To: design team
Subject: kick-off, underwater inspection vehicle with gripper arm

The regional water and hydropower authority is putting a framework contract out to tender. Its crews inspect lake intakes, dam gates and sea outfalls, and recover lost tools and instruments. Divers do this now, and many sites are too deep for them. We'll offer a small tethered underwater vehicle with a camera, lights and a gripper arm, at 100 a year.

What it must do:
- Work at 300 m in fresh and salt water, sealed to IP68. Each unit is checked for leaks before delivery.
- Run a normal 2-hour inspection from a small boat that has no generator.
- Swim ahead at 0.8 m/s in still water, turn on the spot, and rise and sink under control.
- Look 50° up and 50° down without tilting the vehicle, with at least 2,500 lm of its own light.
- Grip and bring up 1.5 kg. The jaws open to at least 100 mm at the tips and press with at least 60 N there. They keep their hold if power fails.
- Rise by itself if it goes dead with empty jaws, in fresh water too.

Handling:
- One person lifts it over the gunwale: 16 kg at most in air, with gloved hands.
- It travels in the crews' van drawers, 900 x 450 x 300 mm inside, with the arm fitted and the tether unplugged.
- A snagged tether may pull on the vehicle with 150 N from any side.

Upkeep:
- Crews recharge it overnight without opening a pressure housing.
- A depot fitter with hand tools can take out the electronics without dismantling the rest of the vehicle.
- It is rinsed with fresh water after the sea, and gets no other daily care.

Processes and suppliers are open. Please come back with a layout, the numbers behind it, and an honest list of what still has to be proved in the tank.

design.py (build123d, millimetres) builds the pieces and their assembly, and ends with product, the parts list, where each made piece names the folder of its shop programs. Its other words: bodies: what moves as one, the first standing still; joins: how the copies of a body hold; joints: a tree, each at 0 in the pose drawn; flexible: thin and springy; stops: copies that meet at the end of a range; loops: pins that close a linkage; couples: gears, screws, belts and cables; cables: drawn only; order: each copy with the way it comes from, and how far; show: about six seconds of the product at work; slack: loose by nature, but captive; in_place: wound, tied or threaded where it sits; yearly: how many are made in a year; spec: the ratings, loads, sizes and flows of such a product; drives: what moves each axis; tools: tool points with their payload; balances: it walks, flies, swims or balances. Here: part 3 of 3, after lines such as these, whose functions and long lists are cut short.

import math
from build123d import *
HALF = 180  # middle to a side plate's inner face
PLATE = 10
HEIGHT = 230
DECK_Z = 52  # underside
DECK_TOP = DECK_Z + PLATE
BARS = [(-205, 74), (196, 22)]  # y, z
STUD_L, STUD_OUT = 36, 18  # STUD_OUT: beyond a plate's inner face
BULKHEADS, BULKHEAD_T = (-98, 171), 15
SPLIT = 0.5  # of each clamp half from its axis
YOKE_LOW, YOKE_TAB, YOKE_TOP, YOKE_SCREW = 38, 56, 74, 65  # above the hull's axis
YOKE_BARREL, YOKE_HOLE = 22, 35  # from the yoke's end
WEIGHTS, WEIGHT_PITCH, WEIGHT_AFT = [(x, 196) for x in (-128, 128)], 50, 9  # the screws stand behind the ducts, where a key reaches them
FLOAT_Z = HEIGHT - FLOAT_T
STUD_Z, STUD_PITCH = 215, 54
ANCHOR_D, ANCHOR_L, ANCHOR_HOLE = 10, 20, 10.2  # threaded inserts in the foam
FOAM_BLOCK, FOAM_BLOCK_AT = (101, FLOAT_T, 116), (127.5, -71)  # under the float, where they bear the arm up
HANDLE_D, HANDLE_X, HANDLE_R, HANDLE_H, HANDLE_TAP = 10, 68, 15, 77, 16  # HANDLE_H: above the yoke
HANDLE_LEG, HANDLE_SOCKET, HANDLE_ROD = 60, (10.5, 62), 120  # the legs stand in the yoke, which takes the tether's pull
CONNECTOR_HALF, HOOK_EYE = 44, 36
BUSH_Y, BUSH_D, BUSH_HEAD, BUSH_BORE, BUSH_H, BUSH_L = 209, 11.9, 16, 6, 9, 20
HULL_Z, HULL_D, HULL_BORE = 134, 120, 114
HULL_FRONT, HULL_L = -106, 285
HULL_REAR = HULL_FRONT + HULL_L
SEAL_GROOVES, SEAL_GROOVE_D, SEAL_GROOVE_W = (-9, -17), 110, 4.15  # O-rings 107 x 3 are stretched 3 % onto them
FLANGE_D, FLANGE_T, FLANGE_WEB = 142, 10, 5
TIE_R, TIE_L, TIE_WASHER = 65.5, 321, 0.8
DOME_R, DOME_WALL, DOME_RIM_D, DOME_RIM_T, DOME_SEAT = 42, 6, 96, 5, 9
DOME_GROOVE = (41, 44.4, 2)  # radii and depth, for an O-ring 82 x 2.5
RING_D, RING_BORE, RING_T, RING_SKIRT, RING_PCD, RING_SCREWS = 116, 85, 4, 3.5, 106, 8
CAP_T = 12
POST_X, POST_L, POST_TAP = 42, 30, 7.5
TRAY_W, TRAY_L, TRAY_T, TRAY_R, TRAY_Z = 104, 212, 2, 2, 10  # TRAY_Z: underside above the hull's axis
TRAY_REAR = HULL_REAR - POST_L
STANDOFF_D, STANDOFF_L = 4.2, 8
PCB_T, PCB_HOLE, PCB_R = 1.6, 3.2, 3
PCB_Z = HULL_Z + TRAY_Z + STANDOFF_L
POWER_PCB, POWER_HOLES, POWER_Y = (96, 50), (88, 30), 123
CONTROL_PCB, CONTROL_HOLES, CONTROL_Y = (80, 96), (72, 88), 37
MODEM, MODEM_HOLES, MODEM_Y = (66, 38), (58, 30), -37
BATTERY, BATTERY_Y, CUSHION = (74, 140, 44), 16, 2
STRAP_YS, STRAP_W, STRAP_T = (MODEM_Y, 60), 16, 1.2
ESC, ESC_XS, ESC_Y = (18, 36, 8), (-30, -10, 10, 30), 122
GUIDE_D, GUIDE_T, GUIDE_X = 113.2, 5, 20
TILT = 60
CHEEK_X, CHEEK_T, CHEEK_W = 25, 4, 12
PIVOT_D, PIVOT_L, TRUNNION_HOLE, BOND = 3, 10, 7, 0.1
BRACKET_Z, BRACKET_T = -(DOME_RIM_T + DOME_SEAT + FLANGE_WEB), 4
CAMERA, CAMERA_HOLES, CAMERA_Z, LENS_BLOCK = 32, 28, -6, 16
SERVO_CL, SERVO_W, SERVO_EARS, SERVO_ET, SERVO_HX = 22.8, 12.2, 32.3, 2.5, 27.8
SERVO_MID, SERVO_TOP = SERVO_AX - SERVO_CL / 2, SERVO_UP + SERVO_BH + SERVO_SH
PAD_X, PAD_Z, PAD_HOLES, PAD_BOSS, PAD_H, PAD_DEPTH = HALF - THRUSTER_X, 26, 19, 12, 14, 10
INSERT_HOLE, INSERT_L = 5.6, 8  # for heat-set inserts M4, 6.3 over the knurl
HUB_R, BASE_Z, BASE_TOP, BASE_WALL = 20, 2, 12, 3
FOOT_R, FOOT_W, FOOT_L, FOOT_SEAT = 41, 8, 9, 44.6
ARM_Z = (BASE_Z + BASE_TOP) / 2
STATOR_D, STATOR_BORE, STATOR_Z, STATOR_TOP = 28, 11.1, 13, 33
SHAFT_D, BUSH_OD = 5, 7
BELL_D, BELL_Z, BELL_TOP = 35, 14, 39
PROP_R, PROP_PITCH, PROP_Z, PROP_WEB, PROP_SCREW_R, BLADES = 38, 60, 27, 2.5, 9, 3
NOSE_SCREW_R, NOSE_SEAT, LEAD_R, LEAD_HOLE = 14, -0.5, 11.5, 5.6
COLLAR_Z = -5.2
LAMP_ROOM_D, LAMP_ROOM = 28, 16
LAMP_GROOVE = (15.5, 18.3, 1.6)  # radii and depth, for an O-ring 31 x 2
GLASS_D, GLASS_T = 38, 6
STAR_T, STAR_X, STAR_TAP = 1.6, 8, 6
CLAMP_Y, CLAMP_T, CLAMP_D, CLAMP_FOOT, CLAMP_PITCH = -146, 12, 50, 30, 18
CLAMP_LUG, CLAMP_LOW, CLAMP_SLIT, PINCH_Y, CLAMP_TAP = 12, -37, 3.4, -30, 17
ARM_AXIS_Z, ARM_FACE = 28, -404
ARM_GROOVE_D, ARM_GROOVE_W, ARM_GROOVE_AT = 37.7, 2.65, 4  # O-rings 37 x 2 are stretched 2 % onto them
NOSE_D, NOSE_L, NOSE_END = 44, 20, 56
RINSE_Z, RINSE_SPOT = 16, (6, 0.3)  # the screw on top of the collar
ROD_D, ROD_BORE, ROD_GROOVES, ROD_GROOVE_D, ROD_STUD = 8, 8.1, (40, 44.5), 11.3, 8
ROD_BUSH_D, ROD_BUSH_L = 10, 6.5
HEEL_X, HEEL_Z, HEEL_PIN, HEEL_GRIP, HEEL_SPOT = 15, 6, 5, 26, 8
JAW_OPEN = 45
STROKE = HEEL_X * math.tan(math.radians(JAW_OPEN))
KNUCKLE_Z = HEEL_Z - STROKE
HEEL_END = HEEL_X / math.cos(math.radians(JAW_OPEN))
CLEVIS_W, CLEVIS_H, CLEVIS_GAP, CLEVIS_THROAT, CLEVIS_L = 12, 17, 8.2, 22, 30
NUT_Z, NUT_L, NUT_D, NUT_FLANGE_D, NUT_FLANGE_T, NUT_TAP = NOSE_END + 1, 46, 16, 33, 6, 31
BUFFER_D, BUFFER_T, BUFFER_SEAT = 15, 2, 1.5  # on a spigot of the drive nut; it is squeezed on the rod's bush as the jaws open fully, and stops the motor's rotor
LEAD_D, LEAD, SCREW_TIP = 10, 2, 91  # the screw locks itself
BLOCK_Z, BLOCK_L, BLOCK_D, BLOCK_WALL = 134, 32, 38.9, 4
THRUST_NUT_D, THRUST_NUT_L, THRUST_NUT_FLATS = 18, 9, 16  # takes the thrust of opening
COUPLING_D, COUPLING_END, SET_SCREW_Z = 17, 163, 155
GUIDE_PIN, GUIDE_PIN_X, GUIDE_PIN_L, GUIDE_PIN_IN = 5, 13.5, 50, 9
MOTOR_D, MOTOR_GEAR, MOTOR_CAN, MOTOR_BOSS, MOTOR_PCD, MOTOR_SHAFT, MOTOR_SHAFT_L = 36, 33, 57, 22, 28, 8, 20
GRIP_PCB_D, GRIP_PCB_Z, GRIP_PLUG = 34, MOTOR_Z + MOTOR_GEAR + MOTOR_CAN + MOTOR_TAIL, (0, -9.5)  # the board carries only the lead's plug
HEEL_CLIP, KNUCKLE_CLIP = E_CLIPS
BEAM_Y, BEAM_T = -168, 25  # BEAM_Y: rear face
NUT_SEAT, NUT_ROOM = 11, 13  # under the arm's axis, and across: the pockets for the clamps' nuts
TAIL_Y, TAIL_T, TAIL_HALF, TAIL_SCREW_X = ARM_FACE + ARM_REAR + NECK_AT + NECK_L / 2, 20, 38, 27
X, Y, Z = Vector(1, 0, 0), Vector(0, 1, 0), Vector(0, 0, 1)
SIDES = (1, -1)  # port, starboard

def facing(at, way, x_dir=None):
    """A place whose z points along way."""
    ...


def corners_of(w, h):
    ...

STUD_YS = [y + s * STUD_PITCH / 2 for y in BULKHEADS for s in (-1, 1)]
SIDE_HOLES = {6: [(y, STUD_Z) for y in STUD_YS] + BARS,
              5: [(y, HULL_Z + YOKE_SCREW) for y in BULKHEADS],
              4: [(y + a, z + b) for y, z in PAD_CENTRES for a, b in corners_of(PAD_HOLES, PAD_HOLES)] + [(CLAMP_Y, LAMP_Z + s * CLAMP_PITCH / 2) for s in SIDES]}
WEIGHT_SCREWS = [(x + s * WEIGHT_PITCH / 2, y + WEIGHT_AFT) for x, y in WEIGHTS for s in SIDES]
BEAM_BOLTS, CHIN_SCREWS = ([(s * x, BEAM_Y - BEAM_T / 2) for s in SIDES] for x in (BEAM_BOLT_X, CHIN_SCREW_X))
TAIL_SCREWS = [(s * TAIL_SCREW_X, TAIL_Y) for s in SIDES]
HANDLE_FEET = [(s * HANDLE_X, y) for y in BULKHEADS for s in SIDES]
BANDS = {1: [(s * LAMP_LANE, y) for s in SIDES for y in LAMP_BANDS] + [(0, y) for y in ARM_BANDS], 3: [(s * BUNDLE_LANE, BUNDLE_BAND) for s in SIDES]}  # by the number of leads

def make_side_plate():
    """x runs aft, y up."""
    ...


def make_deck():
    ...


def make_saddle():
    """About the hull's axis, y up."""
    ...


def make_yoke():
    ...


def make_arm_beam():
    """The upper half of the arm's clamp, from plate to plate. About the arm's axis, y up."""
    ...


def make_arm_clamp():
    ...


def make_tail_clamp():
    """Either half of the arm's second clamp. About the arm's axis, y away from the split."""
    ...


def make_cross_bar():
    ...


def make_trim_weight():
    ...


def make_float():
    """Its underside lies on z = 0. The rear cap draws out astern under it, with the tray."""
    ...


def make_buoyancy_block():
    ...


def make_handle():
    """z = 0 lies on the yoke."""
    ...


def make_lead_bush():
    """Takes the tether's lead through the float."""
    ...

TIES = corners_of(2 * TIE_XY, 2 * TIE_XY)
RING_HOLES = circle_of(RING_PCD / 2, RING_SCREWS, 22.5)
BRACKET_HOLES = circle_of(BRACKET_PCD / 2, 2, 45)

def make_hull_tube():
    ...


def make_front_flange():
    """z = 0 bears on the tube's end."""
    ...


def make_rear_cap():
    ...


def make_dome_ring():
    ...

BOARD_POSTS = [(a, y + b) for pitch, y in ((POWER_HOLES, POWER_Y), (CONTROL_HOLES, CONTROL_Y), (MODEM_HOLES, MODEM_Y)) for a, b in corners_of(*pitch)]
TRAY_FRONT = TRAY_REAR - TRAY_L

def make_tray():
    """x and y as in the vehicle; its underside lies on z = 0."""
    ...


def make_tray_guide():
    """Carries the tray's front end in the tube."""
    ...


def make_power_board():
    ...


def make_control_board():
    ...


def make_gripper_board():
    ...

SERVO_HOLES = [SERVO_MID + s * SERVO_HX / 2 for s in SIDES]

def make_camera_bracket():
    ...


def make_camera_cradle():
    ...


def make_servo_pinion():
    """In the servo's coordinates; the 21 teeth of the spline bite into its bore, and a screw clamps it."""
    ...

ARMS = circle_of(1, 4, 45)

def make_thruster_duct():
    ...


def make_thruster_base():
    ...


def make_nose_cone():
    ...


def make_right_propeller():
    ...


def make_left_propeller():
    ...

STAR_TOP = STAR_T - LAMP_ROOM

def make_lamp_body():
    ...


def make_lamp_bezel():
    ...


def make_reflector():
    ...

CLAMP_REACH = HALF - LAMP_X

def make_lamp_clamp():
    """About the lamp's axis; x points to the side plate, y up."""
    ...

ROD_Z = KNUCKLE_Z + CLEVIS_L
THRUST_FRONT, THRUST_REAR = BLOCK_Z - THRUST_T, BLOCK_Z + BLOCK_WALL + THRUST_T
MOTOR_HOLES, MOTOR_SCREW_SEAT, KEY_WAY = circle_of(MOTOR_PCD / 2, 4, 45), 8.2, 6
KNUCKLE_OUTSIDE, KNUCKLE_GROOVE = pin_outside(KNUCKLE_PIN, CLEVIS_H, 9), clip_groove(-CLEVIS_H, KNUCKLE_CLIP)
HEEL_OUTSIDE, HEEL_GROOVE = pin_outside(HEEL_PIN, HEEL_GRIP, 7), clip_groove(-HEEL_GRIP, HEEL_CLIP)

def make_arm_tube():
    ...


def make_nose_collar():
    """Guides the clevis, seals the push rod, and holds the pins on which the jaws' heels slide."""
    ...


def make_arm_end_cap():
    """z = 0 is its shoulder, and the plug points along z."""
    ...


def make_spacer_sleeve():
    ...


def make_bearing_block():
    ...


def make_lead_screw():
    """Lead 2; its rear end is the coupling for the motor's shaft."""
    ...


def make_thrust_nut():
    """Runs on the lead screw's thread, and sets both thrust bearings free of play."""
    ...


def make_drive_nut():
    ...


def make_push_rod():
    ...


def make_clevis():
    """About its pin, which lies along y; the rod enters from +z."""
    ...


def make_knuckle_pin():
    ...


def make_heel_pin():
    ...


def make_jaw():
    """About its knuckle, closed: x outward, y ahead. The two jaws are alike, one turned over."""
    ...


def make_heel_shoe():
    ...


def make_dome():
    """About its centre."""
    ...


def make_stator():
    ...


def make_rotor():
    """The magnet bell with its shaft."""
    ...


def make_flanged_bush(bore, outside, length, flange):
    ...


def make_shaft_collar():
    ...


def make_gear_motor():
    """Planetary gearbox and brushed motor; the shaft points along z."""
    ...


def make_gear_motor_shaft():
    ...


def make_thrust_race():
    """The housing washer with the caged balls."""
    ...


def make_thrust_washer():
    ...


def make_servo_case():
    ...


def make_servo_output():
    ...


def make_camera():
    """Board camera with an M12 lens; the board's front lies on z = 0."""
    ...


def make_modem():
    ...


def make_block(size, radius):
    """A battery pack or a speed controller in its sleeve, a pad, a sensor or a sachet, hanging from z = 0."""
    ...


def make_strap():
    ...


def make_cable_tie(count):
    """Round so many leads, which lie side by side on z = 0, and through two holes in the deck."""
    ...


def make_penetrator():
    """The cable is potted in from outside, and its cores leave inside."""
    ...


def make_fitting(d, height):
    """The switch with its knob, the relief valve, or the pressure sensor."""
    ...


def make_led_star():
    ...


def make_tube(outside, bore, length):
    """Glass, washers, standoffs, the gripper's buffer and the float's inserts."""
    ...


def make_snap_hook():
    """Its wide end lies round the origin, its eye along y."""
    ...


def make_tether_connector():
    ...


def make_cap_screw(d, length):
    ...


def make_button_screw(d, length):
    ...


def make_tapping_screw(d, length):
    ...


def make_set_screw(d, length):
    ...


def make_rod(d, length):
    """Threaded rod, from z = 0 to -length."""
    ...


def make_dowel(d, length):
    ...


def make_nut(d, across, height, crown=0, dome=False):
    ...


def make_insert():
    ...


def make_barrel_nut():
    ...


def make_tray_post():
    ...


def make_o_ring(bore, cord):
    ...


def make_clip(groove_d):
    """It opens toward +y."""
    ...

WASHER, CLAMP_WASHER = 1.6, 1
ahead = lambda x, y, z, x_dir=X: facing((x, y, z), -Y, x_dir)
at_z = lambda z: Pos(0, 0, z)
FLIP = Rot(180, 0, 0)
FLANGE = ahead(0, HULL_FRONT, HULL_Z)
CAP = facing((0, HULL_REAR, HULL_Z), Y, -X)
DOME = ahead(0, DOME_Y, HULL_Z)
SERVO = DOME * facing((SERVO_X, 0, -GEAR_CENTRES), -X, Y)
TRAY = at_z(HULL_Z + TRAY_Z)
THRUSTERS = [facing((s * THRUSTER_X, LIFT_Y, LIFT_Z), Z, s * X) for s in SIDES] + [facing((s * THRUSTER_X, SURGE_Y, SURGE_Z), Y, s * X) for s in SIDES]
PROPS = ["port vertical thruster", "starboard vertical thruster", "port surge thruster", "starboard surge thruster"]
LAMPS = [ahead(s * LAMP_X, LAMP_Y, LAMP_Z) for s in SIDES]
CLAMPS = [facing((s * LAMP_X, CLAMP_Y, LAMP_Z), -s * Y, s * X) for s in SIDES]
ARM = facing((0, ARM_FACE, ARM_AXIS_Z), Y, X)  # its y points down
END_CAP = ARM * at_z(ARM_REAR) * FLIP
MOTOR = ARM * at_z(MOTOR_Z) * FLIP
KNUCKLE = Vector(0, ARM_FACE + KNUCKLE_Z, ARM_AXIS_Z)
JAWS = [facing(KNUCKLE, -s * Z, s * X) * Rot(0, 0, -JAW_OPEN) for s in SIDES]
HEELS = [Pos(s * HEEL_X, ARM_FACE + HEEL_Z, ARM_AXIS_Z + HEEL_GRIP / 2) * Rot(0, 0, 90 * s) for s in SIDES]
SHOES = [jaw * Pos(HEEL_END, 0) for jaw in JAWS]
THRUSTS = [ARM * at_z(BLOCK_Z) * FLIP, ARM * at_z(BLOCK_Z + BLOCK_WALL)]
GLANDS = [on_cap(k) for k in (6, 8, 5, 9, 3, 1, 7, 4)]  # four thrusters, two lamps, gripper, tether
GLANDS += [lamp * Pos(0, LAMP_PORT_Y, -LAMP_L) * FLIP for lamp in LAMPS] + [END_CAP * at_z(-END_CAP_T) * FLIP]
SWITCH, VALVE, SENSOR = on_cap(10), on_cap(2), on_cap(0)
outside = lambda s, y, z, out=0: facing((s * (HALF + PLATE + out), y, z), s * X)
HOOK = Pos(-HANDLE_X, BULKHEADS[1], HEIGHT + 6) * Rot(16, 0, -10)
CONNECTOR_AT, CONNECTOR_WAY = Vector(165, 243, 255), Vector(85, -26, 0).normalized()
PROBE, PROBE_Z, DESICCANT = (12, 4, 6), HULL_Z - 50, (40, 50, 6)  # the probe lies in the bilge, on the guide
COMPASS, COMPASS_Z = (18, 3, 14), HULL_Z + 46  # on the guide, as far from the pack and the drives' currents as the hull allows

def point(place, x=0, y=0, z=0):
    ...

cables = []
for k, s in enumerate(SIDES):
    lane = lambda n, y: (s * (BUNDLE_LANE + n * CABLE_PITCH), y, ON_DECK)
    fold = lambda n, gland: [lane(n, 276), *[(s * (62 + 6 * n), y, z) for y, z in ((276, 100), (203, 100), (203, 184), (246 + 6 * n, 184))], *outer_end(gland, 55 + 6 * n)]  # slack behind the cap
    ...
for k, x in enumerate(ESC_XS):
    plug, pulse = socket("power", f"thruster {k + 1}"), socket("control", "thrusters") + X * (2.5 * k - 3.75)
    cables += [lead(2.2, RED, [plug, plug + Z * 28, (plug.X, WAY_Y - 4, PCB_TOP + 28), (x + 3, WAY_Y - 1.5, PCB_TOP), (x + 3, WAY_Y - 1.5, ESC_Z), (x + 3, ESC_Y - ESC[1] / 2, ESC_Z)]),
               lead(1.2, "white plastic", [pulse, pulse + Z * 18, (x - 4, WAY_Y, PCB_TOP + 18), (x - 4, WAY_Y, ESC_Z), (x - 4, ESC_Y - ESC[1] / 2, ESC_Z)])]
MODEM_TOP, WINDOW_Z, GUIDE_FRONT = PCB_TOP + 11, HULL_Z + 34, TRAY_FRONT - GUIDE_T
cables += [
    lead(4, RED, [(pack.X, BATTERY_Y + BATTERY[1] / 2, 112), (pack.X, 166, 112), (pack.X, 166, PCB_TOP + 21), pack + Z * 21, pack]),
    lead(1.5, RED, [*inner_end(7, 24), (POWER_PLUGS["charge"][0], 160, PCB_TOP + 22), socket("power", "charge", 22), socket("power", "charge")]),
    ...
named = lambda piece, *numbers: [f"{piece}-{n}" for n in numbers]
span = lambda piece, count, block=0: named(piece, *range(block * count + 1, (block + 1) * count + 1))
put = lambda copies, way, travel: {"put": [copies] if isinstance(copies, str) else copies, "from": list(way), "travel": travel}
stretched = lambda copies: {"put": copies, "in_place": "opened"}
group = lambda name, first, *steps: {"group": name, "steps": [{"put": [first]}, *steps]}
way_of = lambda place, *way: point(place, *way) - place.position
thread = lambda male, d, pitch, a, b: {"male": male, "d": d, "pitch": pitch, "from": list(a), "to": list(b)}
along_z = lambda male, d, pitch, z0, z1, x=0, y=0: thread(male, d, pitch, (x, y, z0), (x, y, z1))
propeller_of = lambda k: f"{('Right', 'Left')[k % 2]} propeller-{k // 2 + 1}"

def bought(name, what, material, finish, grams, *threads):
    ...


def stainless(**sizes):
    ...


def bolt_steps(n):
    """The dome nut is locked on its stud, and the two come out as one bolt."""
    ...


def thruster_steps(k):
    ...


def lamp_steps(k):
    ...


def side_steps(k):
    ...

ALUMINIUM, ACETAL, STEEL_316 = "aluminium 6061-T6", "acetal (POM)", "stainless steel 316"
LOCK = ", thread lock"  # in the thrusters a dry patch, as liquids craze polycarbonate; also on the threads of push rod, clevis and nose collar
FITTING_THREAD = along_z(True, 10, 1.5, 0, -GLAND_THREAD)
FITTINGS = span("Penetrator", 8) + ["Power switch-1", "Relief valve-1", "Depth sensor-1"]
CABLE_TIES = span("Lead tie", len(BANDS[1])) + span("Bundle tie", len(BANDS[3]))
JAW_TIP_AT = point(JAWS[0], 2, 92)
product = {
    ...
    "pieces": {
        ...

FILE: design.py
        **bought("Relief valve", "pressure relief valve M10, opens at 0.7 bar, its plug comes out as vent and vacuum port, 300 m", ALUMINIUM, "black anodised", 15, FITTING_THREAD),
        **bought("Depth sensor", "pressure and temperature sensor, 100 bar, I2C, M10, 3.3 V", ALUMINIUM, "#b01828 anodised", 12, FITTING_THREAD),
        **bought("Lamp LED", "white LED XHP50 on a 21 mm star, 12 V 15 W, 1500 lm", "aluminium", "white plastic", 2.5),
        **bought("Lamp glass", "tempered glass disc 38 x 6", "glass", "clear", 17),
        **bought("Snap hook", "snap hook 60 x 5, stainless 316, 120 kg", STEEL_316, "polished stainless steel", 21),
        **bought("Tether connector", "sealed in-line cable connector, 4 poles, 5 A, plug and socket mated, 300 m", "PA6-GF30", "black plastic", 24),
        **bought("Barrel nut", "cross dowel barrel nut M5, 10 x 12, slotted, stainless", STEEL_316, "stainless steel", 6, thread(False, 5, 0.8, (-5, 0, 0), (5, 0, 0))),
        **bought("Float insert", "knurled threaded insert M6 x 20, 10 outside, stainless, for bonding", STEEL_316, "stainless steel", 8.4, along_z(False, 6, 1, 0, ANCHOR_L)),
        **bought("Handle washer", "large washer ISO 7093 M6, 18 x 1.6, stainless", STEEL_316, "stainless steel", 2.8),
        **bought("Handle collar", "shim ring DIN 988 10 x 16 x 1.5, stainless", STEEL_316, "stainless steel", 1.5),
        **bought("Clamp washer", "large washer ISO 7093 M5, 15 x 1, stainless", STEEL_316, "stainless steel", 1.2),
        **bought("Duct insert", "heat-set insert M4 x 8, 6.3 over the knurl, for a hole of 5.6, stainless", STEEL_316, "stainless steel", 0.9, along_z(False, 4, 0.7, 0, -INSERT_L)),
        **bought("Tray post", "male-female hexagon standoff M4 x 30 + 6, 7 across flats, aluminium", ALUMINIUM, "aluminium", 3.3, along_z(True, 4, 0.7, 0, -6), along_z(False, 4, 0.7, POST_L, POST_L - 10)),
        **{name: {"bought": f"ORING {size}", "material": "rubber NBR", "finish": "black rubber"} for name, size in
           {"Hull O-ring": "107x3", "Dome O-ring": "82x2.5", "Penetrator O-ring": "11x1.5", "Lamp O-ring": "31x2", "Arm O-ring": "37x2", "Rod O-ring": "8x2"}.items()},
        **{name + LOCK: screw for name, screw in stainless(
            Yoke_screw="ISO7380 M5x40", Weight_screw="ISO7380 M5x20", Handle_rod=f"ROD M6x{HANDLE_ROD}", Frame_stud=f"ROD M6x{STUD_L}", Pinion_screw="ISO4762 M2x5", Collar_screw="ISO4026 M3x3",
            Propeller_screw="ISO7380 M3x6", Thruster_screw="ISO7380 M4x16", Motor_screw="ISO4762 M3x30", Coupling_screw="ISO4026 M4x5").items()},
        "Standoff": {"bought": "STANDOFF M3x8"},
        "Tie washer": {"bought": "NYLON M4"},  # keeps the nuts off the anodised rims; the dome's screws and the rinse plug go in with insulating paste
        **stainless(Handle_nut="ISO7040 M6", Frame_washer="ISO7089 M6", Dome_nut="DIN1587 M6", Arm_clamp_screw="ISO7380 M5x45", Tail_clamp_screw="ISO7380 M5x55", Clamp_nut="ISO7040 M5", Clamp_nut_washer="ISO7089 M5",
                    Beam_bolt="ISO7380 M5x45", Beam_washer="ISO7089 M5",
                    Beam_nut="ISO7040 M5", Dome_screw="ISO4762 M3x16", Tie_rod=f"ROD M4x{TIE_L}", Tie_dome_nut="DIN1587 M4", Tie_nut="ISO10511 M4", Penetrator_nut="ISO4035 M10",
                    Tray_screw="ISO7380 M4x8", Guide_screw="ISO7380 M4x12", Guide_nut="ISO10511 M4", Board_screw="ISO7380 M3x6", Bracket_screw="ISO4762 M3x10", Cradle_pin="ISO2338 3x10",
                    Camera_screw="TAPPING 2.2x6.5", Servo_screw="TAPPING 2.2x6.5", Nose_screw="TAPPING 2.9x9.5", Duct_screw="TAPPING 2.9x9.5", LED_screw="ISO4762 M2.5x6",
                    Lamp_clamp_screw="ISO7380 M4x25", Pinch_screw="ISO7380 M4x25", Guide_pin=f"ISO2338 {GUIDE_PIN}x{GUIDE_PIN_L}",
                    Rinse_plug="ISO7380 M3x6", Knuckle_clip=f"DIN6799 {KNUCKLE_CLIP}", Heel_clip=f"DIN6799 {HEEL_CLIP}")},
    "bodies": {
        "frame": ["Deck-1"],
        **{name: [f"Thruster rotor-{k + 1}", propeller_of(k), f"Shaft collar-{k + 1}", f"Collar screw{LOCK}-{k + 1}", *span(f"Propeller screw{LOCK}", 2, k)] for k, name in enumerate(PROPS)},
        "camera": ["Camera cradle-1", "Camera-1", *span("Camera screw", 4)],
        "servo": ["Tilt servo output-1", "Servo pinion-1", f"Pinion screw{LOCK}-1"],
        "lead screw": ["Lead screw-1", "Gripper motor shaft-1", f"Coupling screw{LOCK}-1", f"Thrust nut{LOCK}-1", *span("Thrust bearing washer", 2)],
        "push rod": ["Push rod-1", "Drive nut-1", "Stop buffer-1", "Clevis-1", "Knuckle pin-1", "Knuckle clip-1"],
        "port jaw": ["Jaw-1"], "starboard jaw": ["Jaw-2"], "port shoe": ["Heel shoe-1"], "starboard shoe": ["Heel shoe-2"],
        "snap hook": ["Snap hook-1"], "tether connector": ["Tether connector-1"]},
    "joins": [
        *[[copy, "Float-1", "glue"] for copy in span("Float insert", 8) + span("Buoyancy block", 2) + ["Lead bush-1"]], *[[copy, "Deck-1", "tie"] for copy in CABLE_TIES],
        *[[copy, f"Handle-{k + 1}", "weld"] for k in range(2) for copy in span("Handle collar", 2, k)],  # TIG, on the upper side, before polishing
        *[[f"{half}-{n}", "Hull tube-1", "clamp"] for half in ("Saddle", "Yoke") for n in (1, 2)], ["Arm beam-1", "Arm tube-1", "clamp"], ["Arm clamp-1", "Arm tube-1", "clamp"],
        *[[f"Tail clamp-{n}", "Arm end cap-1", "clamp"] for n in (1, 2)], *[[f"Lamp clamp-{n}", f"Lamp body-{n}", "clamp"] for n in (1, 2)],
        *[[f"Thruster stator-{n}", f"Thruster base-{n}", "glue"] for n in range(1, 5)],
        *[[copy, f"Thruster base-{k + 1}", "press"] for k in range(4) for copy in span("Thruster bush", 2, k)],
        *[[copy, f"Thruster duct-{k + 1}", "press"] for k in range(4) for copy in span("Duct insert", 4, k)],  # knurled, and set with heat
        *[[copy, "Tray-1", "press"] for copy in span("Standoff", 12)],
        *[[copy, "Battery-1", "tie"] for copy in span("Battery strap", 2)],  # hook and loop, round battery and tray
        *[[copy, "Tray-1", "glue"] for copy in span("Speed controller", 4) + ["Foam pad-1"]], ["Desiccant-1", "Battery-1", "glue"], *[[copy, "Tray guide-1", "glue"] for copy in ("Leak probe-1", "Compass-1")],  # adhesive tape
        *[[copy, "Camera bracket-1", "glue"] for copy in span("Cradle pin", 2)], ["Servo pinion-1", "Tilt servo output-1", "press"],
        *[[copy, "Bearing block-1", "press"] for copy in span("Guide pin", 2)], ["Rod bush-1", "Nose collar-1", "press"],
        ["Gripper board-1", "Gripper motor-1", "solder"]],
    "joints": [
        *[{"name": name, "type": "hinge", "on": "frame", "moves": name, "at": list(point(t, z=PROP_Z)), "axis": list(way_of(t, 0, 0, 1))} for name, t in zip(PROPS, THRUSTERS)],
        {"name": "camera tilt", "type": "hinge", "on": "frame", "moves": "camera", "at": list(DOME.position), "axis": [1, 0, 0], "range": [-TILT, TILT]},
        {"name": "servo", "type": "hinge", "on": "frame", "moves": "servo", "at": list(SERVO.position), "axis": [1, 0, 0]},
        {"name": "grip", "type": "slide", "on": "frame", "moves": "push rod", "at": list(point(ARM, z=NOSE_END)), "axis": [0, 1, 0], "range": [0, STROKE]},
        {"name": "lead screw", "type": "hinge", "on": "frame", "moves": "lead screw", "at": list(point(ARM, z=BLOCK_Z)), "axis": [0, 1, 0]},
        *[{"name": jaw, "type": "hinge", "on": "push rod", "moves": jaw, "at": list(KNUCKLE), "axis": [0, 0, -s], "range": [0, JAW_OPEN]} for jaw, s in zip(("port jaw", "starboard jaw"), SIDES)],
        *[{"name": f"{side} shoe", "type": "slide", "on": f"{side} jaw", "moves": f"{side} shoe", "at": list(shoe.position), "axis": list(way_of(shoe, -1, 0, 0)), "range": [0, HEEL_END - HEEL_X]}
          for side, shoe in zip(("port", "starboard"), SHOES)],
        *[{"name": name, "type": "hinge", "on": "frame", "moves": name, "at": list(at), "axis": [0, 0, 1], "slack": True}  # both swing every way, on handle and cable
          for name, at in (("snap hook", HOOK.position), ("tether connector", CONNECTOR_AT + CONNECTOR_WAY * CONNECTOR_HALF))]],
    "loops": [{"between": [f"{side} shoe", "frame"], "at": list(shoe.position), "axis": [0, 0, 1]} for side, shoe in zip(("port", "starboard"), SHOES)],
    "couples": [{"follows": "servo", "drive": "camera tilt", "ratio": -1, "between": ["Servo pinion-1", "Camera cradle-1"]},
                {"follows": "lead screw", "drive": "grip", "ratio": -360 / LEAD, "between": ["Lead screw-1", "Drive nut-1"]}],
    "stops": [{"joint": "grip", "at": 0, "between": ["Stop buffer-1", "Rod bush-1"]}, {"joint": "grip", "at": STROKE, "between": ["Jaw-1", "Jaw-2"]}],
    "drives": [
        *[{"joint": name, "by": [f"Thruster stator-{k + 1}", f"Thruster rotor-{k + 1}"], "rated": 0.3, "peak": 0.5, "speed": 21600} for k, name in enumerate(PROPS)],
        {"joint": "camera tilt", "by": ["Tilt servo-1", "Tilt servo output-1"], "rated": 0.06, "peak": 0.16, "speed": 300},
        {"joint": "grip", "by": ["Gripper motor-1", "Gripper motor shaft-1"], "rated": 950, "peak": 1700, "speed": 6.2}],
    "tools": [{"on": "Jaw-1", "at": list(JAW_TIP_AT), "payload_kg": 1.5}],  # what the jaws hold; 0.2 kg tips the vehicle 17 degrees bow down, and it lifts more hanging steeply
    "balances": True,  # it swims
    "cables": cables,
    "order": [  # the stern end goes in last: it lies behind the frame while the potted leads of thrusters, lamps and arm are nutted into its cap
        *[thruster_steps(k) for k in range(4)], *[lamp_steps(k) for k in range(2)], *[side_steps(k) for k in range(2)],
        group("gripper drive", "Bearing block-1", put("Thrust bearing race-2", Y, 32), put("Thrust bearing washer-2", Y, 32), put("Lead screw-1", Y, 80),
              put("Thrust bearing race-1", -Y, 50), put("Thrust bearing washer-1", -Y, 50), put(f"Thrust nut{LOCK}-1", -Y, 42), put(span("Guide pin", 2), -Y, 14),
              put(["Gripper motor-1", "Gripper motor shaft-1"], Y, 26), put("Gripper board-1", Y, 8), put(span(f"Motor screw{LOCK}", 4), -Y, 85), put(f"Coupling screw{LOCK}-1", -Z, 24),
              put("Drive nut-1", -Y, 20), put("Stop buffer-1", -Y, 6), put("Push rod-1", -Y, 14), put("Spacer sleeve-1", -Y, 128)),
        group("nose", "Nose collar-1", stretched(span("Rod O-ring", 2) + ["Arm O-ring-1"]), put("Rod bush-1", Y, 12), put("Rinse plug-1", Z, 10)),
        *[group(f"jaw {n}", f"Jaw-{n}", put(f"Heel shoe-{n}", Z, 12)) for n in (1, 2)],
        group("end cap", "Arm end cap-1", stretched(["Arm O-ring-2"]), put("Penetrator O-ring-11", Y, 5), put("Penetrator-11", Y, 25)),
        group("arm", "Arm tube-1", put("@end cap", Y, 30), put("@gripper drive", -Y, 250), put("@nose", -Y, 55), put("Clevis-1", -Y, 32),  # backed off into the jaws' plane
              put("@jaw 1", X, 50), put("@jaw 2", -X, 50), put("Knuckle pin-1", Z, 25), put("Knuckle clip-1", -Y, 12), put(span("Heel pin", 2), Z, 40), put("Heel clip-1", X, 14), put("Heel clip-2", -X, 14)),
        group("camera head", "Camera cradle-1", put("Camera-1", Y, 30), put(span("Camera screw", 4), Y, 12)),
        group("servo", "Tilt servo-1", put("Tilt servo output-1", -X, 8), put("Servo pinion-1", -X, 5), put(f"Pinion screw{LOCK}-1", -X, 12)),
        group("tilt unit", "Camera bracket-1", put("@servo", Y, 30), put(span("Servo screw", 2), -X, 30),
              put("@camera head", -Y, 30), put("Cradle pin-1", X, 14), put("Cradle pin-2", -X, 14)),
        group("bow end", "Front flange-1", stretched(span("Hull O-ring", 2)), put("@tilt unit", Y, 45), put(span("Bracket screw", 2), Y, 28), put("Dome O-ring-1", -Y, 25), put("Dome-1", -Y, 30),
              put("Dome ring-1", -Y, 50), put(span("Dome screw", RING_SCREWS), -Y, 22)),
        group("tray", "Tray-1", put(span("Standoff", 12), Z, 12), put("Tray guide-1", -Y, 10), put(span("Guide screw", 2), -Y, 16), put(span("Guide nut", 2), Y, 10),
              put("Leak probe-1", Y, 10), put("Compass-1", -Y, 10)),
        group("stern end", "Rear cap-1", stretched(span("Hull O-ring", 2, 1)), put(span("Penetrator O-ring", 8) + named("Penetrator O-ring", 12, 13, 14), Y, 5), put(FITTINGS, Y, 24),
              put(span("Penetrator nut", 11), -Y, 28), put(span("Tray post", 2), -Y, 28), put("@tray", -Y, 20), put(span("Tray screw", 2), -Y, 14), put(span("Speed controller", 4), -Z, 20),
              put("Foam pad-1", -Z, 10), put("Battery-1", -Z, 30), {"put": span("Battery strap", 2), "in_place": "tied"}, put("Desiccant-1", -Z, 15),
              put(["Power board-1", "Control board-1", "Tether modem-1"], Z, 15), put(span("Board screw", 12), Z, 12)),
        group("hull", "Hull tube-1", put("@bow end", -Y, 40), put(span("Tie rod", 4), -Y, 330), put(span("Tie washer", 4), -Y, 10), put(span("Tie dome nut", 4), -Y, 12)),
        group("float", "Float-1", put(span("Float insert", 4), X, 25), put(span("Float insert", 4, 1), -X, 25), put("Lead bush-1", Z, 30), put(span("Buoyancy block", 2), -Z, 10)),
        *[group(f"handle {k + 1}", f"Handle-{k + 1}", put(span("Handle collar", 2, k), -Z, 65), put(span(f"Handle rod{LOCK}", 2, k), -Z, 20)) for k in range(2)],
        *[bolt_steps(n) for n in range(1, 13)],
        {"put": ["Deck-1"]}, put(span("Trim weight", len(WEIGHTS)), -Z, 15), put(span(f"Weight screw{LOCK}", 2 * len(WEIGHTS)), Z, 25),
        put("Arm beam-1", -Z, 20), put(span("Beam washer", 2), Z, 12), put(span("Beam bolt", 2), Z, 50), put(span("Beam washer", 2, 1), -Z, 14), put(span("Beam nut", 2), -Z, 14),
        put("Tail clamp-1", -Z, 20), put("@arm", -Z, 50), put("Arm clamp-1", -Z, 30), put(span("Clamp washer", 2), Z, 14), put(span("Arm clamp screw", 2), Z, 58),
        put("Tail clamp-2", -Z, 25), put(span("Clamp washer", 2, 1), Z, 14), put(span("Tail clamp screw", 2), Z, 60), put(span("Clamp nut washer", 4), -Z, 20), put(span("Clamp nut", 4), -Z, 20),
        put(span("Saddle", 2), Z, 20), put("@hull", Z, 90), put(span("Yoke", 2), Z, 80), put(span("Barrel nut", 4), Y, 20),
        *[step for k, s in enumerate(SIDES) for step in (put(f"@side {k + 1}", s * X, 130), put(span(f"Yoke screw{LOCK}", 2, k), s * X, 46))],
        {"put": CABLE_TIES, "in_place": "tied"}, put("Cross bar-1", -Y, 40), put("Cross bar-2", Y, 40), put("@float", Z, 145),
        *[put(f"@bolt {6 * k + n}", s * X, 40) for k, s in enumerate(SIDES) for n in range(1, 7)],
        put("Snap hook-1", Z, 20),  # it clips onto the handle at any time, through its gate
        put("@handle 1", Z, 200), put("@handle 2", Z, 200), put(span("Handle washer", 4), -Z, 14), put(span("Handle nut", 4), -Z, 14),
        put("@stern end", Y, 260), put(span("Tie washer", 4, 1), Y, 12), put(span("Tie nut", 4), Y, 14),
        put("Tether connector-1", Z, 30)],
    "show": [
        {"light": True, "seconds": 0.4},
        {"move": {name: 1080 * SIDES[k % 2] for k, name in enumerate(PROPS)} | {"camera tilt": -40}, "seconds": 1.4, "steady": True},
        {"move": {name: 1800 * SIDES[k % 2] for k, name in enumerate(PROPS)} | {"camera tilt": 35}, "seconds": 1, "steady": True},
        {"move": {"grip": STROKE}, "seconds": 1.8},
        {"move": {name: 360 * SIDES[k % 2] for k, name in enumerate(PROPS)} | {"camera tilt": 0}, "seconds": 1.2, "steady": True},
        {"move": {"grip": 0}, "seconds": 1.4}],
    "spec": {"grams": 12500,
             "depth_m": 300, "volts": 22.2, "watts": 110, "run_hours": 2, "ip": 68, "use": "wet, outdoor, salt water"},  # watts: the mean of a dive; 650 at full thrust
}

if __name__ == "__main__":
    side_plate, saddle, yoke, bar, weight, handle = make_side_plate(), make_saddle(), make_yoke(), make_cross_bar(), make_trim_weight(), make_handle()
    duct, base, nose, stator, rotor = make_thruster_duct(), make_thruster_base(), make_nose_cone(), make_stator(), make_rotor()
    right, left, bush, collar = make_right_propeller(), make_left_propeller(), make_flanged_bush(SHAFT_D, BUSH_OD, 5, 11), make_shaft_collar()
    lamp_body, bezel, reflector, clamp, star, jaw = make_lamp_body(), make_lamp_bezel(), make_reflector(), make_lamp_clamp(), make_led_star(), make_jaw()
    washer, dome_nut, barrel, gland = make_tube(12, 6.4, WASHER), make_nut(6, 10, 4.8, 7.2, True), make_barrel_nut(), make_penetrator()
    tap_9, tap_6 = make_tapping_screw(2.9, 9.5), make_tapping_screw(2.2, 6.5)
    m3x6, m4x8, m4x12, m4x16, m4x25 = [make_button_screw(*size) for size in ((3, 6), (4, 8), (4, 12), (4, 16), (4, 25))]
    each = lambda places, piece: [place * piece for place in places]
    assembly = Compound(children=[
        at_z(DECK_Z) * make_deck(),  # Deck-1
        *each([facing((x, 0, 0), X, Y) for x in (HALF, -HALF - PLATE)], side_plate),  # Side plate
        *each([ahead(0, y + BULKHEAD_T / 2, HULL_Z) for y in BULKHEADS], saddle),  # Saddle
        *each([ahead(0, y + BULKHEAD_T / 2, HULL_Z) for y in BULKHEADS], yoke),  # Yoke

        ahead(0, BEAM_Y, ARM_AXIS_Z) * make_arm_beam(),  # Arm beam-1
        ahead(0, BEAM_Y, ARM_AXIS_Z) * make_arm_clamp(),  # Arm clamp-1
        *each([ahead(0, TAIL_Y, ARM_AXIS_Z, s * X) for s in SIDES], make_tail_clamp()),  # Tail clamp
        *each([facing((0, y, z), X) for y, z in BARS], bar),  # Cross bar
        *each([Pos(x, y, DECK_Z) for x, y in WEIGHTS], weight),  # Trim weight
        at_z(FLOAT_Z) * make_float(),  # Float-1
        *each([Pos(s * FOAM_BLOCK_AT[0], FOAM_BLOCK_AT[1], FLOAT_Z) for s in SIDES], make_buoyancy_block()),  # Buoyancy block
        Pos(0, BUSH_Y, HEIGHT) * make_lead_bush(),  # Lead bush-1
        *each([Pos(0, y, HULL_Z + YOKE_TOP) for y in BULKHEADS], handle),  # Handle
        *each([Pos(x, y, HULL_Z + YOKE_TOP) for x, y in HANDLE_FEET], make_tube(16, HANDLE_D, 1.5)),  # Handle collar
        *each([Pos(x, y, HULL_Z + YOKE_TOP - HANDLE_LEG + 14) for x, y in HANDLE_FEET], make_rod(6, HANDLE_ROD)),  # Handle rod, thread lock
        *each([Pos(x, y, DECK_Z - WASHER) for x, y in HANDLE_FEET], make_tube(18, 6.4, WASHER)),  # Handle washer
        *each([facing((x, y, DECK_Z - WASHER), -Z) for x, y in HANDLE_FEET], make_nut(6, 10, 5.2, 7)),  # Handle nut
        *each([facing((s * HALF, y, STUD_Z), -s * X) for s in SIDES for y in STUD_YS], make_tube(ANCHOR_D, 6, ANCHOR_L)),  # Float insert
        *each([outside(s, y, z, STUD_OUT - PLATE) for s in SIDES for y, z in SIDE_HOLES[6]], make_rod(6, STUD_L)),  # Frame stud, thread lock
        *each([outside(s, y, z) for s in SIDES for y, z in SIDE_HOLES[6]], washer),  # Frame washer
        *each([outside(s, y, z, WASHER) for s in SIDES for y, z in SIDE_HOLES[6]], dome_nut),  # Dome nut
        *each([outside(s, y, z) for s in SIDES for y, z in SIDE_HOLES[5]], make_button_screw(5, 40)),  # Yoke screw, thread lock
        *each([ahead(s * (HALF - YOKE_BARREL), y, z) for s in SIDES for y, z in SIDE_HOLES[5]], barrel),  # Barrel nut
        *each([Pos(x, y, z) for z in (DECK_TOP, ARM_AXIS_Z + SPLIT - 1) for x, y in BEAM_BOLTS], make_tube(10, 5.3, 1)),  # Beam washer
        *each([Pos(x, y, DECK_TOP + 1) for x, y in BEAM_BOLTS], make_button_screw(5, 45)),  # Beam bolt
        *each([facing((x, y, ARM_AXIS_Z + SPLIT - 1), -Z) for x, y in BEAM_BOLTS], make_nut(5, 8, 4.7, 6.2)),  # Beam nut
        *each([Pos(x, y, z) for places, z in ((CHIN_SCREWS, DECK_Z), (TAIL_SCREWS, DECK_TOP)) for x, y in places], make_tube(15, 5.3, CLAMP_WASHER)),  # Clamp washer
        *each([Pos(x, y, DECK_Z + CLAMP_WASHER) for x, y in CHIN_SCREWS], make_button_screw(5, 45)),  # Arm clamp screw
        *each([Pos(x, y, DECK_TOP + CLAMP_WASHER) for x, y in TAIL_SCREWS], make_button_screw(5, 55)),  # Tail clamp screw
        *each([facing((x, y, ARM_AXIS_Z - NUT_SEAT), -Z) for x, y in CHIN_SCREWS + TAIL_SCREWS], make_tube(10, 5.3, 1)),  # Clamp nut washer
        *each([facing((x, y, ARM_AXIS_Z - NUT_SEAT - 1), -Z) for x, y in CHIN_SCREWS + TAIL_SCREWS], make_nut(5, 8, 4.7, 6.2)),  # Clamp nut
        *each([Pos(x, y, DECK_TOP) for x, y in WEIGHT_SCREWS], make_button_screw(5, 20)),  # Weight screw, thread lock
        *each([Pos(x, y, DECK_TOP) if x else Pos(x, y, DECK_Z) * FLIP for x, y in BANDS[1]], make_cable_tie(1)),  # Lead tie
        *each([Pos(x, y, DECK_TOP) for x, y in BANDS[3]], make_cable_tie(3)),  # Bundle tie

        facing((0, HULL_FRONT, HULL_Z), Y, X) * make_hull_tube(),  # Hull tube-1
        FLANGE * make_front_flange(),  # Front flange-1
        CAP * make_rear_cap(),  # Rear cap-1
        *each([end * at_z(z + SEAL_GROOVE_W / 2) for end in (FLANGE, CAP) for z in SEAL_GROOVES], make_o_ring(SEAL_GROOVE_D, 3)),  # Hull O-ring
        FLANGE * at_z(DOME_SEAT - DOME_GROOVE[2] / 2) * make_o_ring(82, 2.5),  # Dome O-ring-1
        DOME * make_dome(),  # Dome-1
        DOME * make_dome_ring(),  # Dome ring-1
        *each([DOME * Pos(x, y, RING_T) for x, y in RING_HOLES], make_cap_screw(3, 16)),  # Dome screw
        *each([FLANGE * Pos(x, y, FLANGE_T + TIE_WASHER + 4.2) for x, y in TIES], make_rod(4, TIE_L)),  # Tie rod
        *each([end * Pos(s * x, y, z) for end, s, z in ((FLANGE, 1, FLANGE_T), (CAP, -1, CAP_T)) for x, y in TIES], make_tube(9, 4.3, TIE_WASHER)),  # Tie washer
        *each([FLANGE * Pos(x, y, FLANGE_T + TIE_WASHER) for x, y in TIES], make_nut(4, 7, 3.2, 4.7, True)),  # Tie dome nut
        *each([CAP * Pos(-x, y, CAP_T + TIE_WASHER) for x, y in TIES], make_nut(4, 7, 3.2, 5)),  # Tie nut
        *each(GLANDS, gland),  # Penetrator
        SWITCH * make_fitting(16, 16),  # Power switch-1
        VALVE * make_fitting(16, 10),  # Relief valve-1
        SENSOR * make_fitting(12, 4),  # Depth sensor-1
        *each([place * at_z(0.575) for place in GLANDS + [SWITCH, VALVE, SENSOR]], make_o_ring(11, 1.5)),  # Penetrator O-ring
        *each([place * at_z(-CAP_T) * FLIP for place in GLANDS[:8] + [SWITCH, VALVE, SENSOR]], make_nut(10, 16, 5)),  # Penetrator nut

        TRAY * make_tray(),  # Tray-1
        *each([ahead(s * POST_X, HULL_REAR, HULL_Z) for s in SIDES], make_tray_post()),  # Tray post
        *each([ahead(s * POST_X, TRAY_REAR - TRAY_T, HULL_Z) for s in SIDES], m4x8),  # Tray screw
        ahead(0, TRAY_FRONT, HULL_Z) * make_tray_guide(),  # Tray guide-1
        *each([ahead(s * GUIDE_X, TRAY_FRONT - GUIDE_T, HULL_Z) for s in SIDES], m4x12),  # Guide screw
        *each([facing((s * GUIDE_X, TRAY_FRONT + TRAY_T, HULL_Z), Y) for s in SIDES], make_nut(4, 7, 3.2, 5)),  # Guide nut
        *each([TRAY * Pos(x, y) for x, y in BOARD_POSTS], make_tube(STANDOFF_D, 3, STANDOFF_L)),  # Standoff
        *each([Pos(x, y, PCB_Z + PCB_T) for x, y in BOARD_POSTS], m3x6),  # Board screw
        Pos(0, POWER_Y, PCB_Z) * make_power_board(),  # Power board-1
        Pos(0, CONTROL_Y, PCB_Z) * make_control_board(),  # Control board-1
        Pos(0, MODEM_Y, PCB_Z) * make_modem(),  # Tether modem-1
        TRAY * Pos(0, BATTERY_Y) * make_block((*BATTERY[:2], CUSHION), 0.4),  # Foam pad-1
        TRAY * Pos(0, BATTERY_Y, -CUSHION) * make_block(BATTERY, 8),  # Battery-1
        *each([TRAY * Pos(0, y) for y in STRAP_YS], make_strap()),  # Battery strap
        *each([TRAY * Pos(x, ESC_Y) for x in ESC_XS], make_block(ESC, 2)),  # Speed controller
        TRAY * Pos(0, BATTERY_Y, -CUSHION - BATTERY[2]) * make_block(DESICCANT, 2.5),  # Desiccant-1
        Pos(0, TRAY_FRONT + PROBE[1] / 2, PROBE_Z + PROBE[2] / 2) * make_block(PROBE, 1),  # Leak probe-1
        Pos(0, GUIDE_FRONT - COMPASS[1] / 2, COMPASS_Z + COMPASS[2] / 2) * make_block(COMPASS, 1),  # Compass-1

        DOME * make_camera_bracket(),  # Camera bracket-1
        *each([DOME * Pos(x, y, BRACKET_Z - BRACKET_T) * FLIP for x, y in BRACKET_HOLES], make_cap_screw(3, 10)),  # Bracket screw
        DOME * make_camera_cradle(),  # Camera cradle-1
        *each([DOME * facing((s * (CHEEK_X + CHEEK_T), 0, 0), -s * X) for s in SIDES], make_dowel(PIVOT_D, PIVOT_L)),  # Cradle pin
        DOME * at_z(CAMERA_Z) * make_camera(),  # Camera-1
        *each([DOME * Pos(x, y, CAMERA_Z - PCB_T) * FLIP for x, y in corners_of(CAMERA_HOLES, CAMERA_HOLES)], tap_6),  # Camera screw
        SERVO * make_servo_case(),  # Tilt servo-1
        SERVO * make_servo_output(),  # Tilt servo output-1
        *each([SERVO * Pos(x, 0, SERVO_ET) for x in SERVO_HOLES], tap_6),  # Servo screw
        SERVO * make_servo_pinion(),  # Servo pinion-1
        SERVO * at_z(SERVO_TOP + 1.5) * make_cap_screw(2, 5),  # Pinion screw, thread lock-1

        *each(THRUSTERS, duct),  # Thruster duct
        *each(THRUSTERS, base),  # Thruster base
        *each(THRUSTERS, nose),  # Nose cone
        *each(THRUSTERS, stator),  # Thruster stator
        *each(THRUSTERS, rotor),  # Thruster rotor
        *each(THRUSTERS[0::2], right),  # Right propeller
        *each(THRUSTERS[1::2], left),  # Left propeller
        *each([t * end for t in THRUSTERS for end in (at_z(BASE_Z) * FLIP, at_z(STATOR_TOP))], bush),  # Thruster bush
        *each([t * at_z(COLLAR_Z) for t in THRUSTERS], collar),  # Shaft collar
        *each([t * facing((SHAFT_D / 2 + 2.985, 0, COLLAR_Z + 3), X) for t in THRUSTERS], make_set_screw(3, 3)),  # Collar screw, thread lock
        *each([t * Pos(s * PROP_SCREW_R, 0, BELL_TOP + PROP_WEB) for t in THRUSTERS for s in SIDES], m3x6),  # Propeller screw, thread lock
        *each([t * Pos(0, s * NOSE_SCREW_R, NOSE_SEAT) * FLIP for t in THRUSTERS for s in SIDES], tap_9),  # Nose screw
        *each([t * facing((FOOT_SEAT * x, FOOT_SEAT * y, ARM_Z), (x, y, 0)) for t in THRUSTERS for x, y in ARMS], tap_9),  # Duct screw
        *each([t * facing((PAD_X, y, PAD_Z + z), X) for t in THRUSTERS for y, z in corners_of(PAD_HOLES, PAD_HOLES)], make_insert()),  # Duct insert
        *each([t * facing((PAD_X + PLATE, y, PAD_Z + z), X) for t in THRUSTERS for y, z in corners_of(PAD_HOLES, PAD_HOLES)], m4x16),  # Thruster screw, thread lock

        *each(LAMPS, lamp_body),  # Lamp body
        *each(LAMPS, bezel),  # Lamp bezel
        *each(LAMPS, reflector),  # Reflector
        *each(LAMPS, make_tube(GLASS_D, 0, GLASS_T)),  # Lamp glass
        *each([lamp * at_z(-LAMP_GROOVE[2] / 2) for lamp in LAMPS], make_o_ring(31, 2)),  # Lamp O-ring
        *each([lamp * at_z(-LAMP_ROOM) for lamp in LAMPS], star),  # Lamp LED
        *each([lamp * Pos(s * STAR_X, 0, STAR_TOP) for lamp in LAMPS for s in SIDES], make_cap_screw(2.5, 6)),  # LED screw
        *each(CLAMPS, clamp),  # Lamp clamp
        *each([c * facing((CLAMP_REACH + PLATE, s * CLAMP_PITCH / 2, 0), X) for c in CLAMPS for s in SIDES], m4x25),  # Lamp clamp screw
        *each([c * facing((-CLAMP_LUG, PINCH_Y, 0), -X) for c in CLAMPS], m4x25),  # Pinch screw

        ARM * make_arm_tube(),  # Arm tube-1
        ARM * make_nose_collar(),  # Nose collar-1
        ARM * facing((0, RINSE_SPOT[1] - NOSE_D / 2, RINSE_Z), -Y) * m3x6,  # Rinse plug-1
        END_CAP * make_arm_end_cap(),  # Arm end cap-1
        *each([plug * at_z(ARM_GROOVE_AT + ARM_GROOVE_W / 2) for plug in (ARM * at_z(NOSE_L), END_CAP)], make_o_ring(ARM_GROOVE_D, 2)),  # Arm O-ring
        *each([ARM * at_z(z + ARM_GROOVE_W / 2) for z in ROD_GROOVES], make_o_ring(8, 2)),  # Rod O-ring
        ARM * at_z(NOSE_END) * make_flanged_bush(ROD_D, ROD_BUSH_D, ROD_BUSH_L + 1, 15),  # Rod bush-1
        ARM * at_z(NOSE_END) * make_spacer_sleeve(),  # Spacer sleeve-1
        ARM * make_bearing_block(),  # Bearing block-1
        *each([ARM * Pos(s * GUIDE_PIN_X, 0, BLOCK_Z + GUIDE_PIN_IN) * FLIP for s in SIDES], make_dowel(GUIDE_PIN, GUIDE_PIN_L)),  # Guide pin
        MOTOR * make_gear_motor(),  # Gripper motor-1
        MOTOR * make_gear_motor_shaft(),  # Gripper motor shaft-1
        ARM * at_z(GRIP_PCB_Z) * make_gripper_board(),  # Gripper board-1
        *each([ARM * Pos(x, y, BLOCK_Z + MOTOR_SCREW_SEAT) * FLIP for x, y in MOTOR_HOLES], make_cap_screw(3, 30)),  # Motor screw, thread lock
        ARM * make_lead_screw(),  # Lead screw-1
        ARM * facing((0, MOTOR_SHAFT / 2 - 1 + 5, SET_SCREW_Z), Y) * make_set_screw(4, 5),  # Coupling screw, thread lock-1
        *each(THRUSTS, make_thrust_race()),  # Thrust bearing race
        *each(THRUSTS, make_thrust_washer()),  # Thrust bearing washer
        ARM * at_z(THRUST_FRONT - THRUST_NUT_L) * make_thrust_nut(),  # Thrust nut, thread lock-1
        ARM * at_z(NUT_Z) * make_drive_nut(),  # Drive nut-1
        ARM * at_z(NUT_Z + BUFFER_SEAT - BUFFER_T) * make_tube(BUFFER_D, ROD_D, BUFFER_T),  # Stop buffer-1
        ARM * at_z(ROD_Z) * make_push_rod(),  # Push rod-1
        ARM * at_z(KNUCKLE_Z) * make_clevis(),  # Clevis-1
        Pos(KNUCKLE) * at_z(CLEVIS_H / 2) * make_knuckle_pin(),  # Knuckle pin-1
        Pos(KNUCKLE) * at_z(CLEVIS_H / 2 + KNUCKLE_GROOVE[0]) * make_clip(KNUCKLE_CLIP),  # Knuckle clip-1
        *each(JAWS, jaw),  # Jaw
        *each(SHOES, make_heel_shoe()),  # Heel shoe
        *each(HEELS, make_heel_pin()),  # Heel pin
        *each([heel * at_z(HEEL_GROOVE[0]) for heel in HEELS], make_clip(HEEL_CLIP)),  # Heel clip

        HOOK * make_snap_hook(),  # Snap hook-1
        facing(CONNECTOR_AT, CONNECTOR_WAY) * make_tether_connector(),  # Tether connector-1
    ])
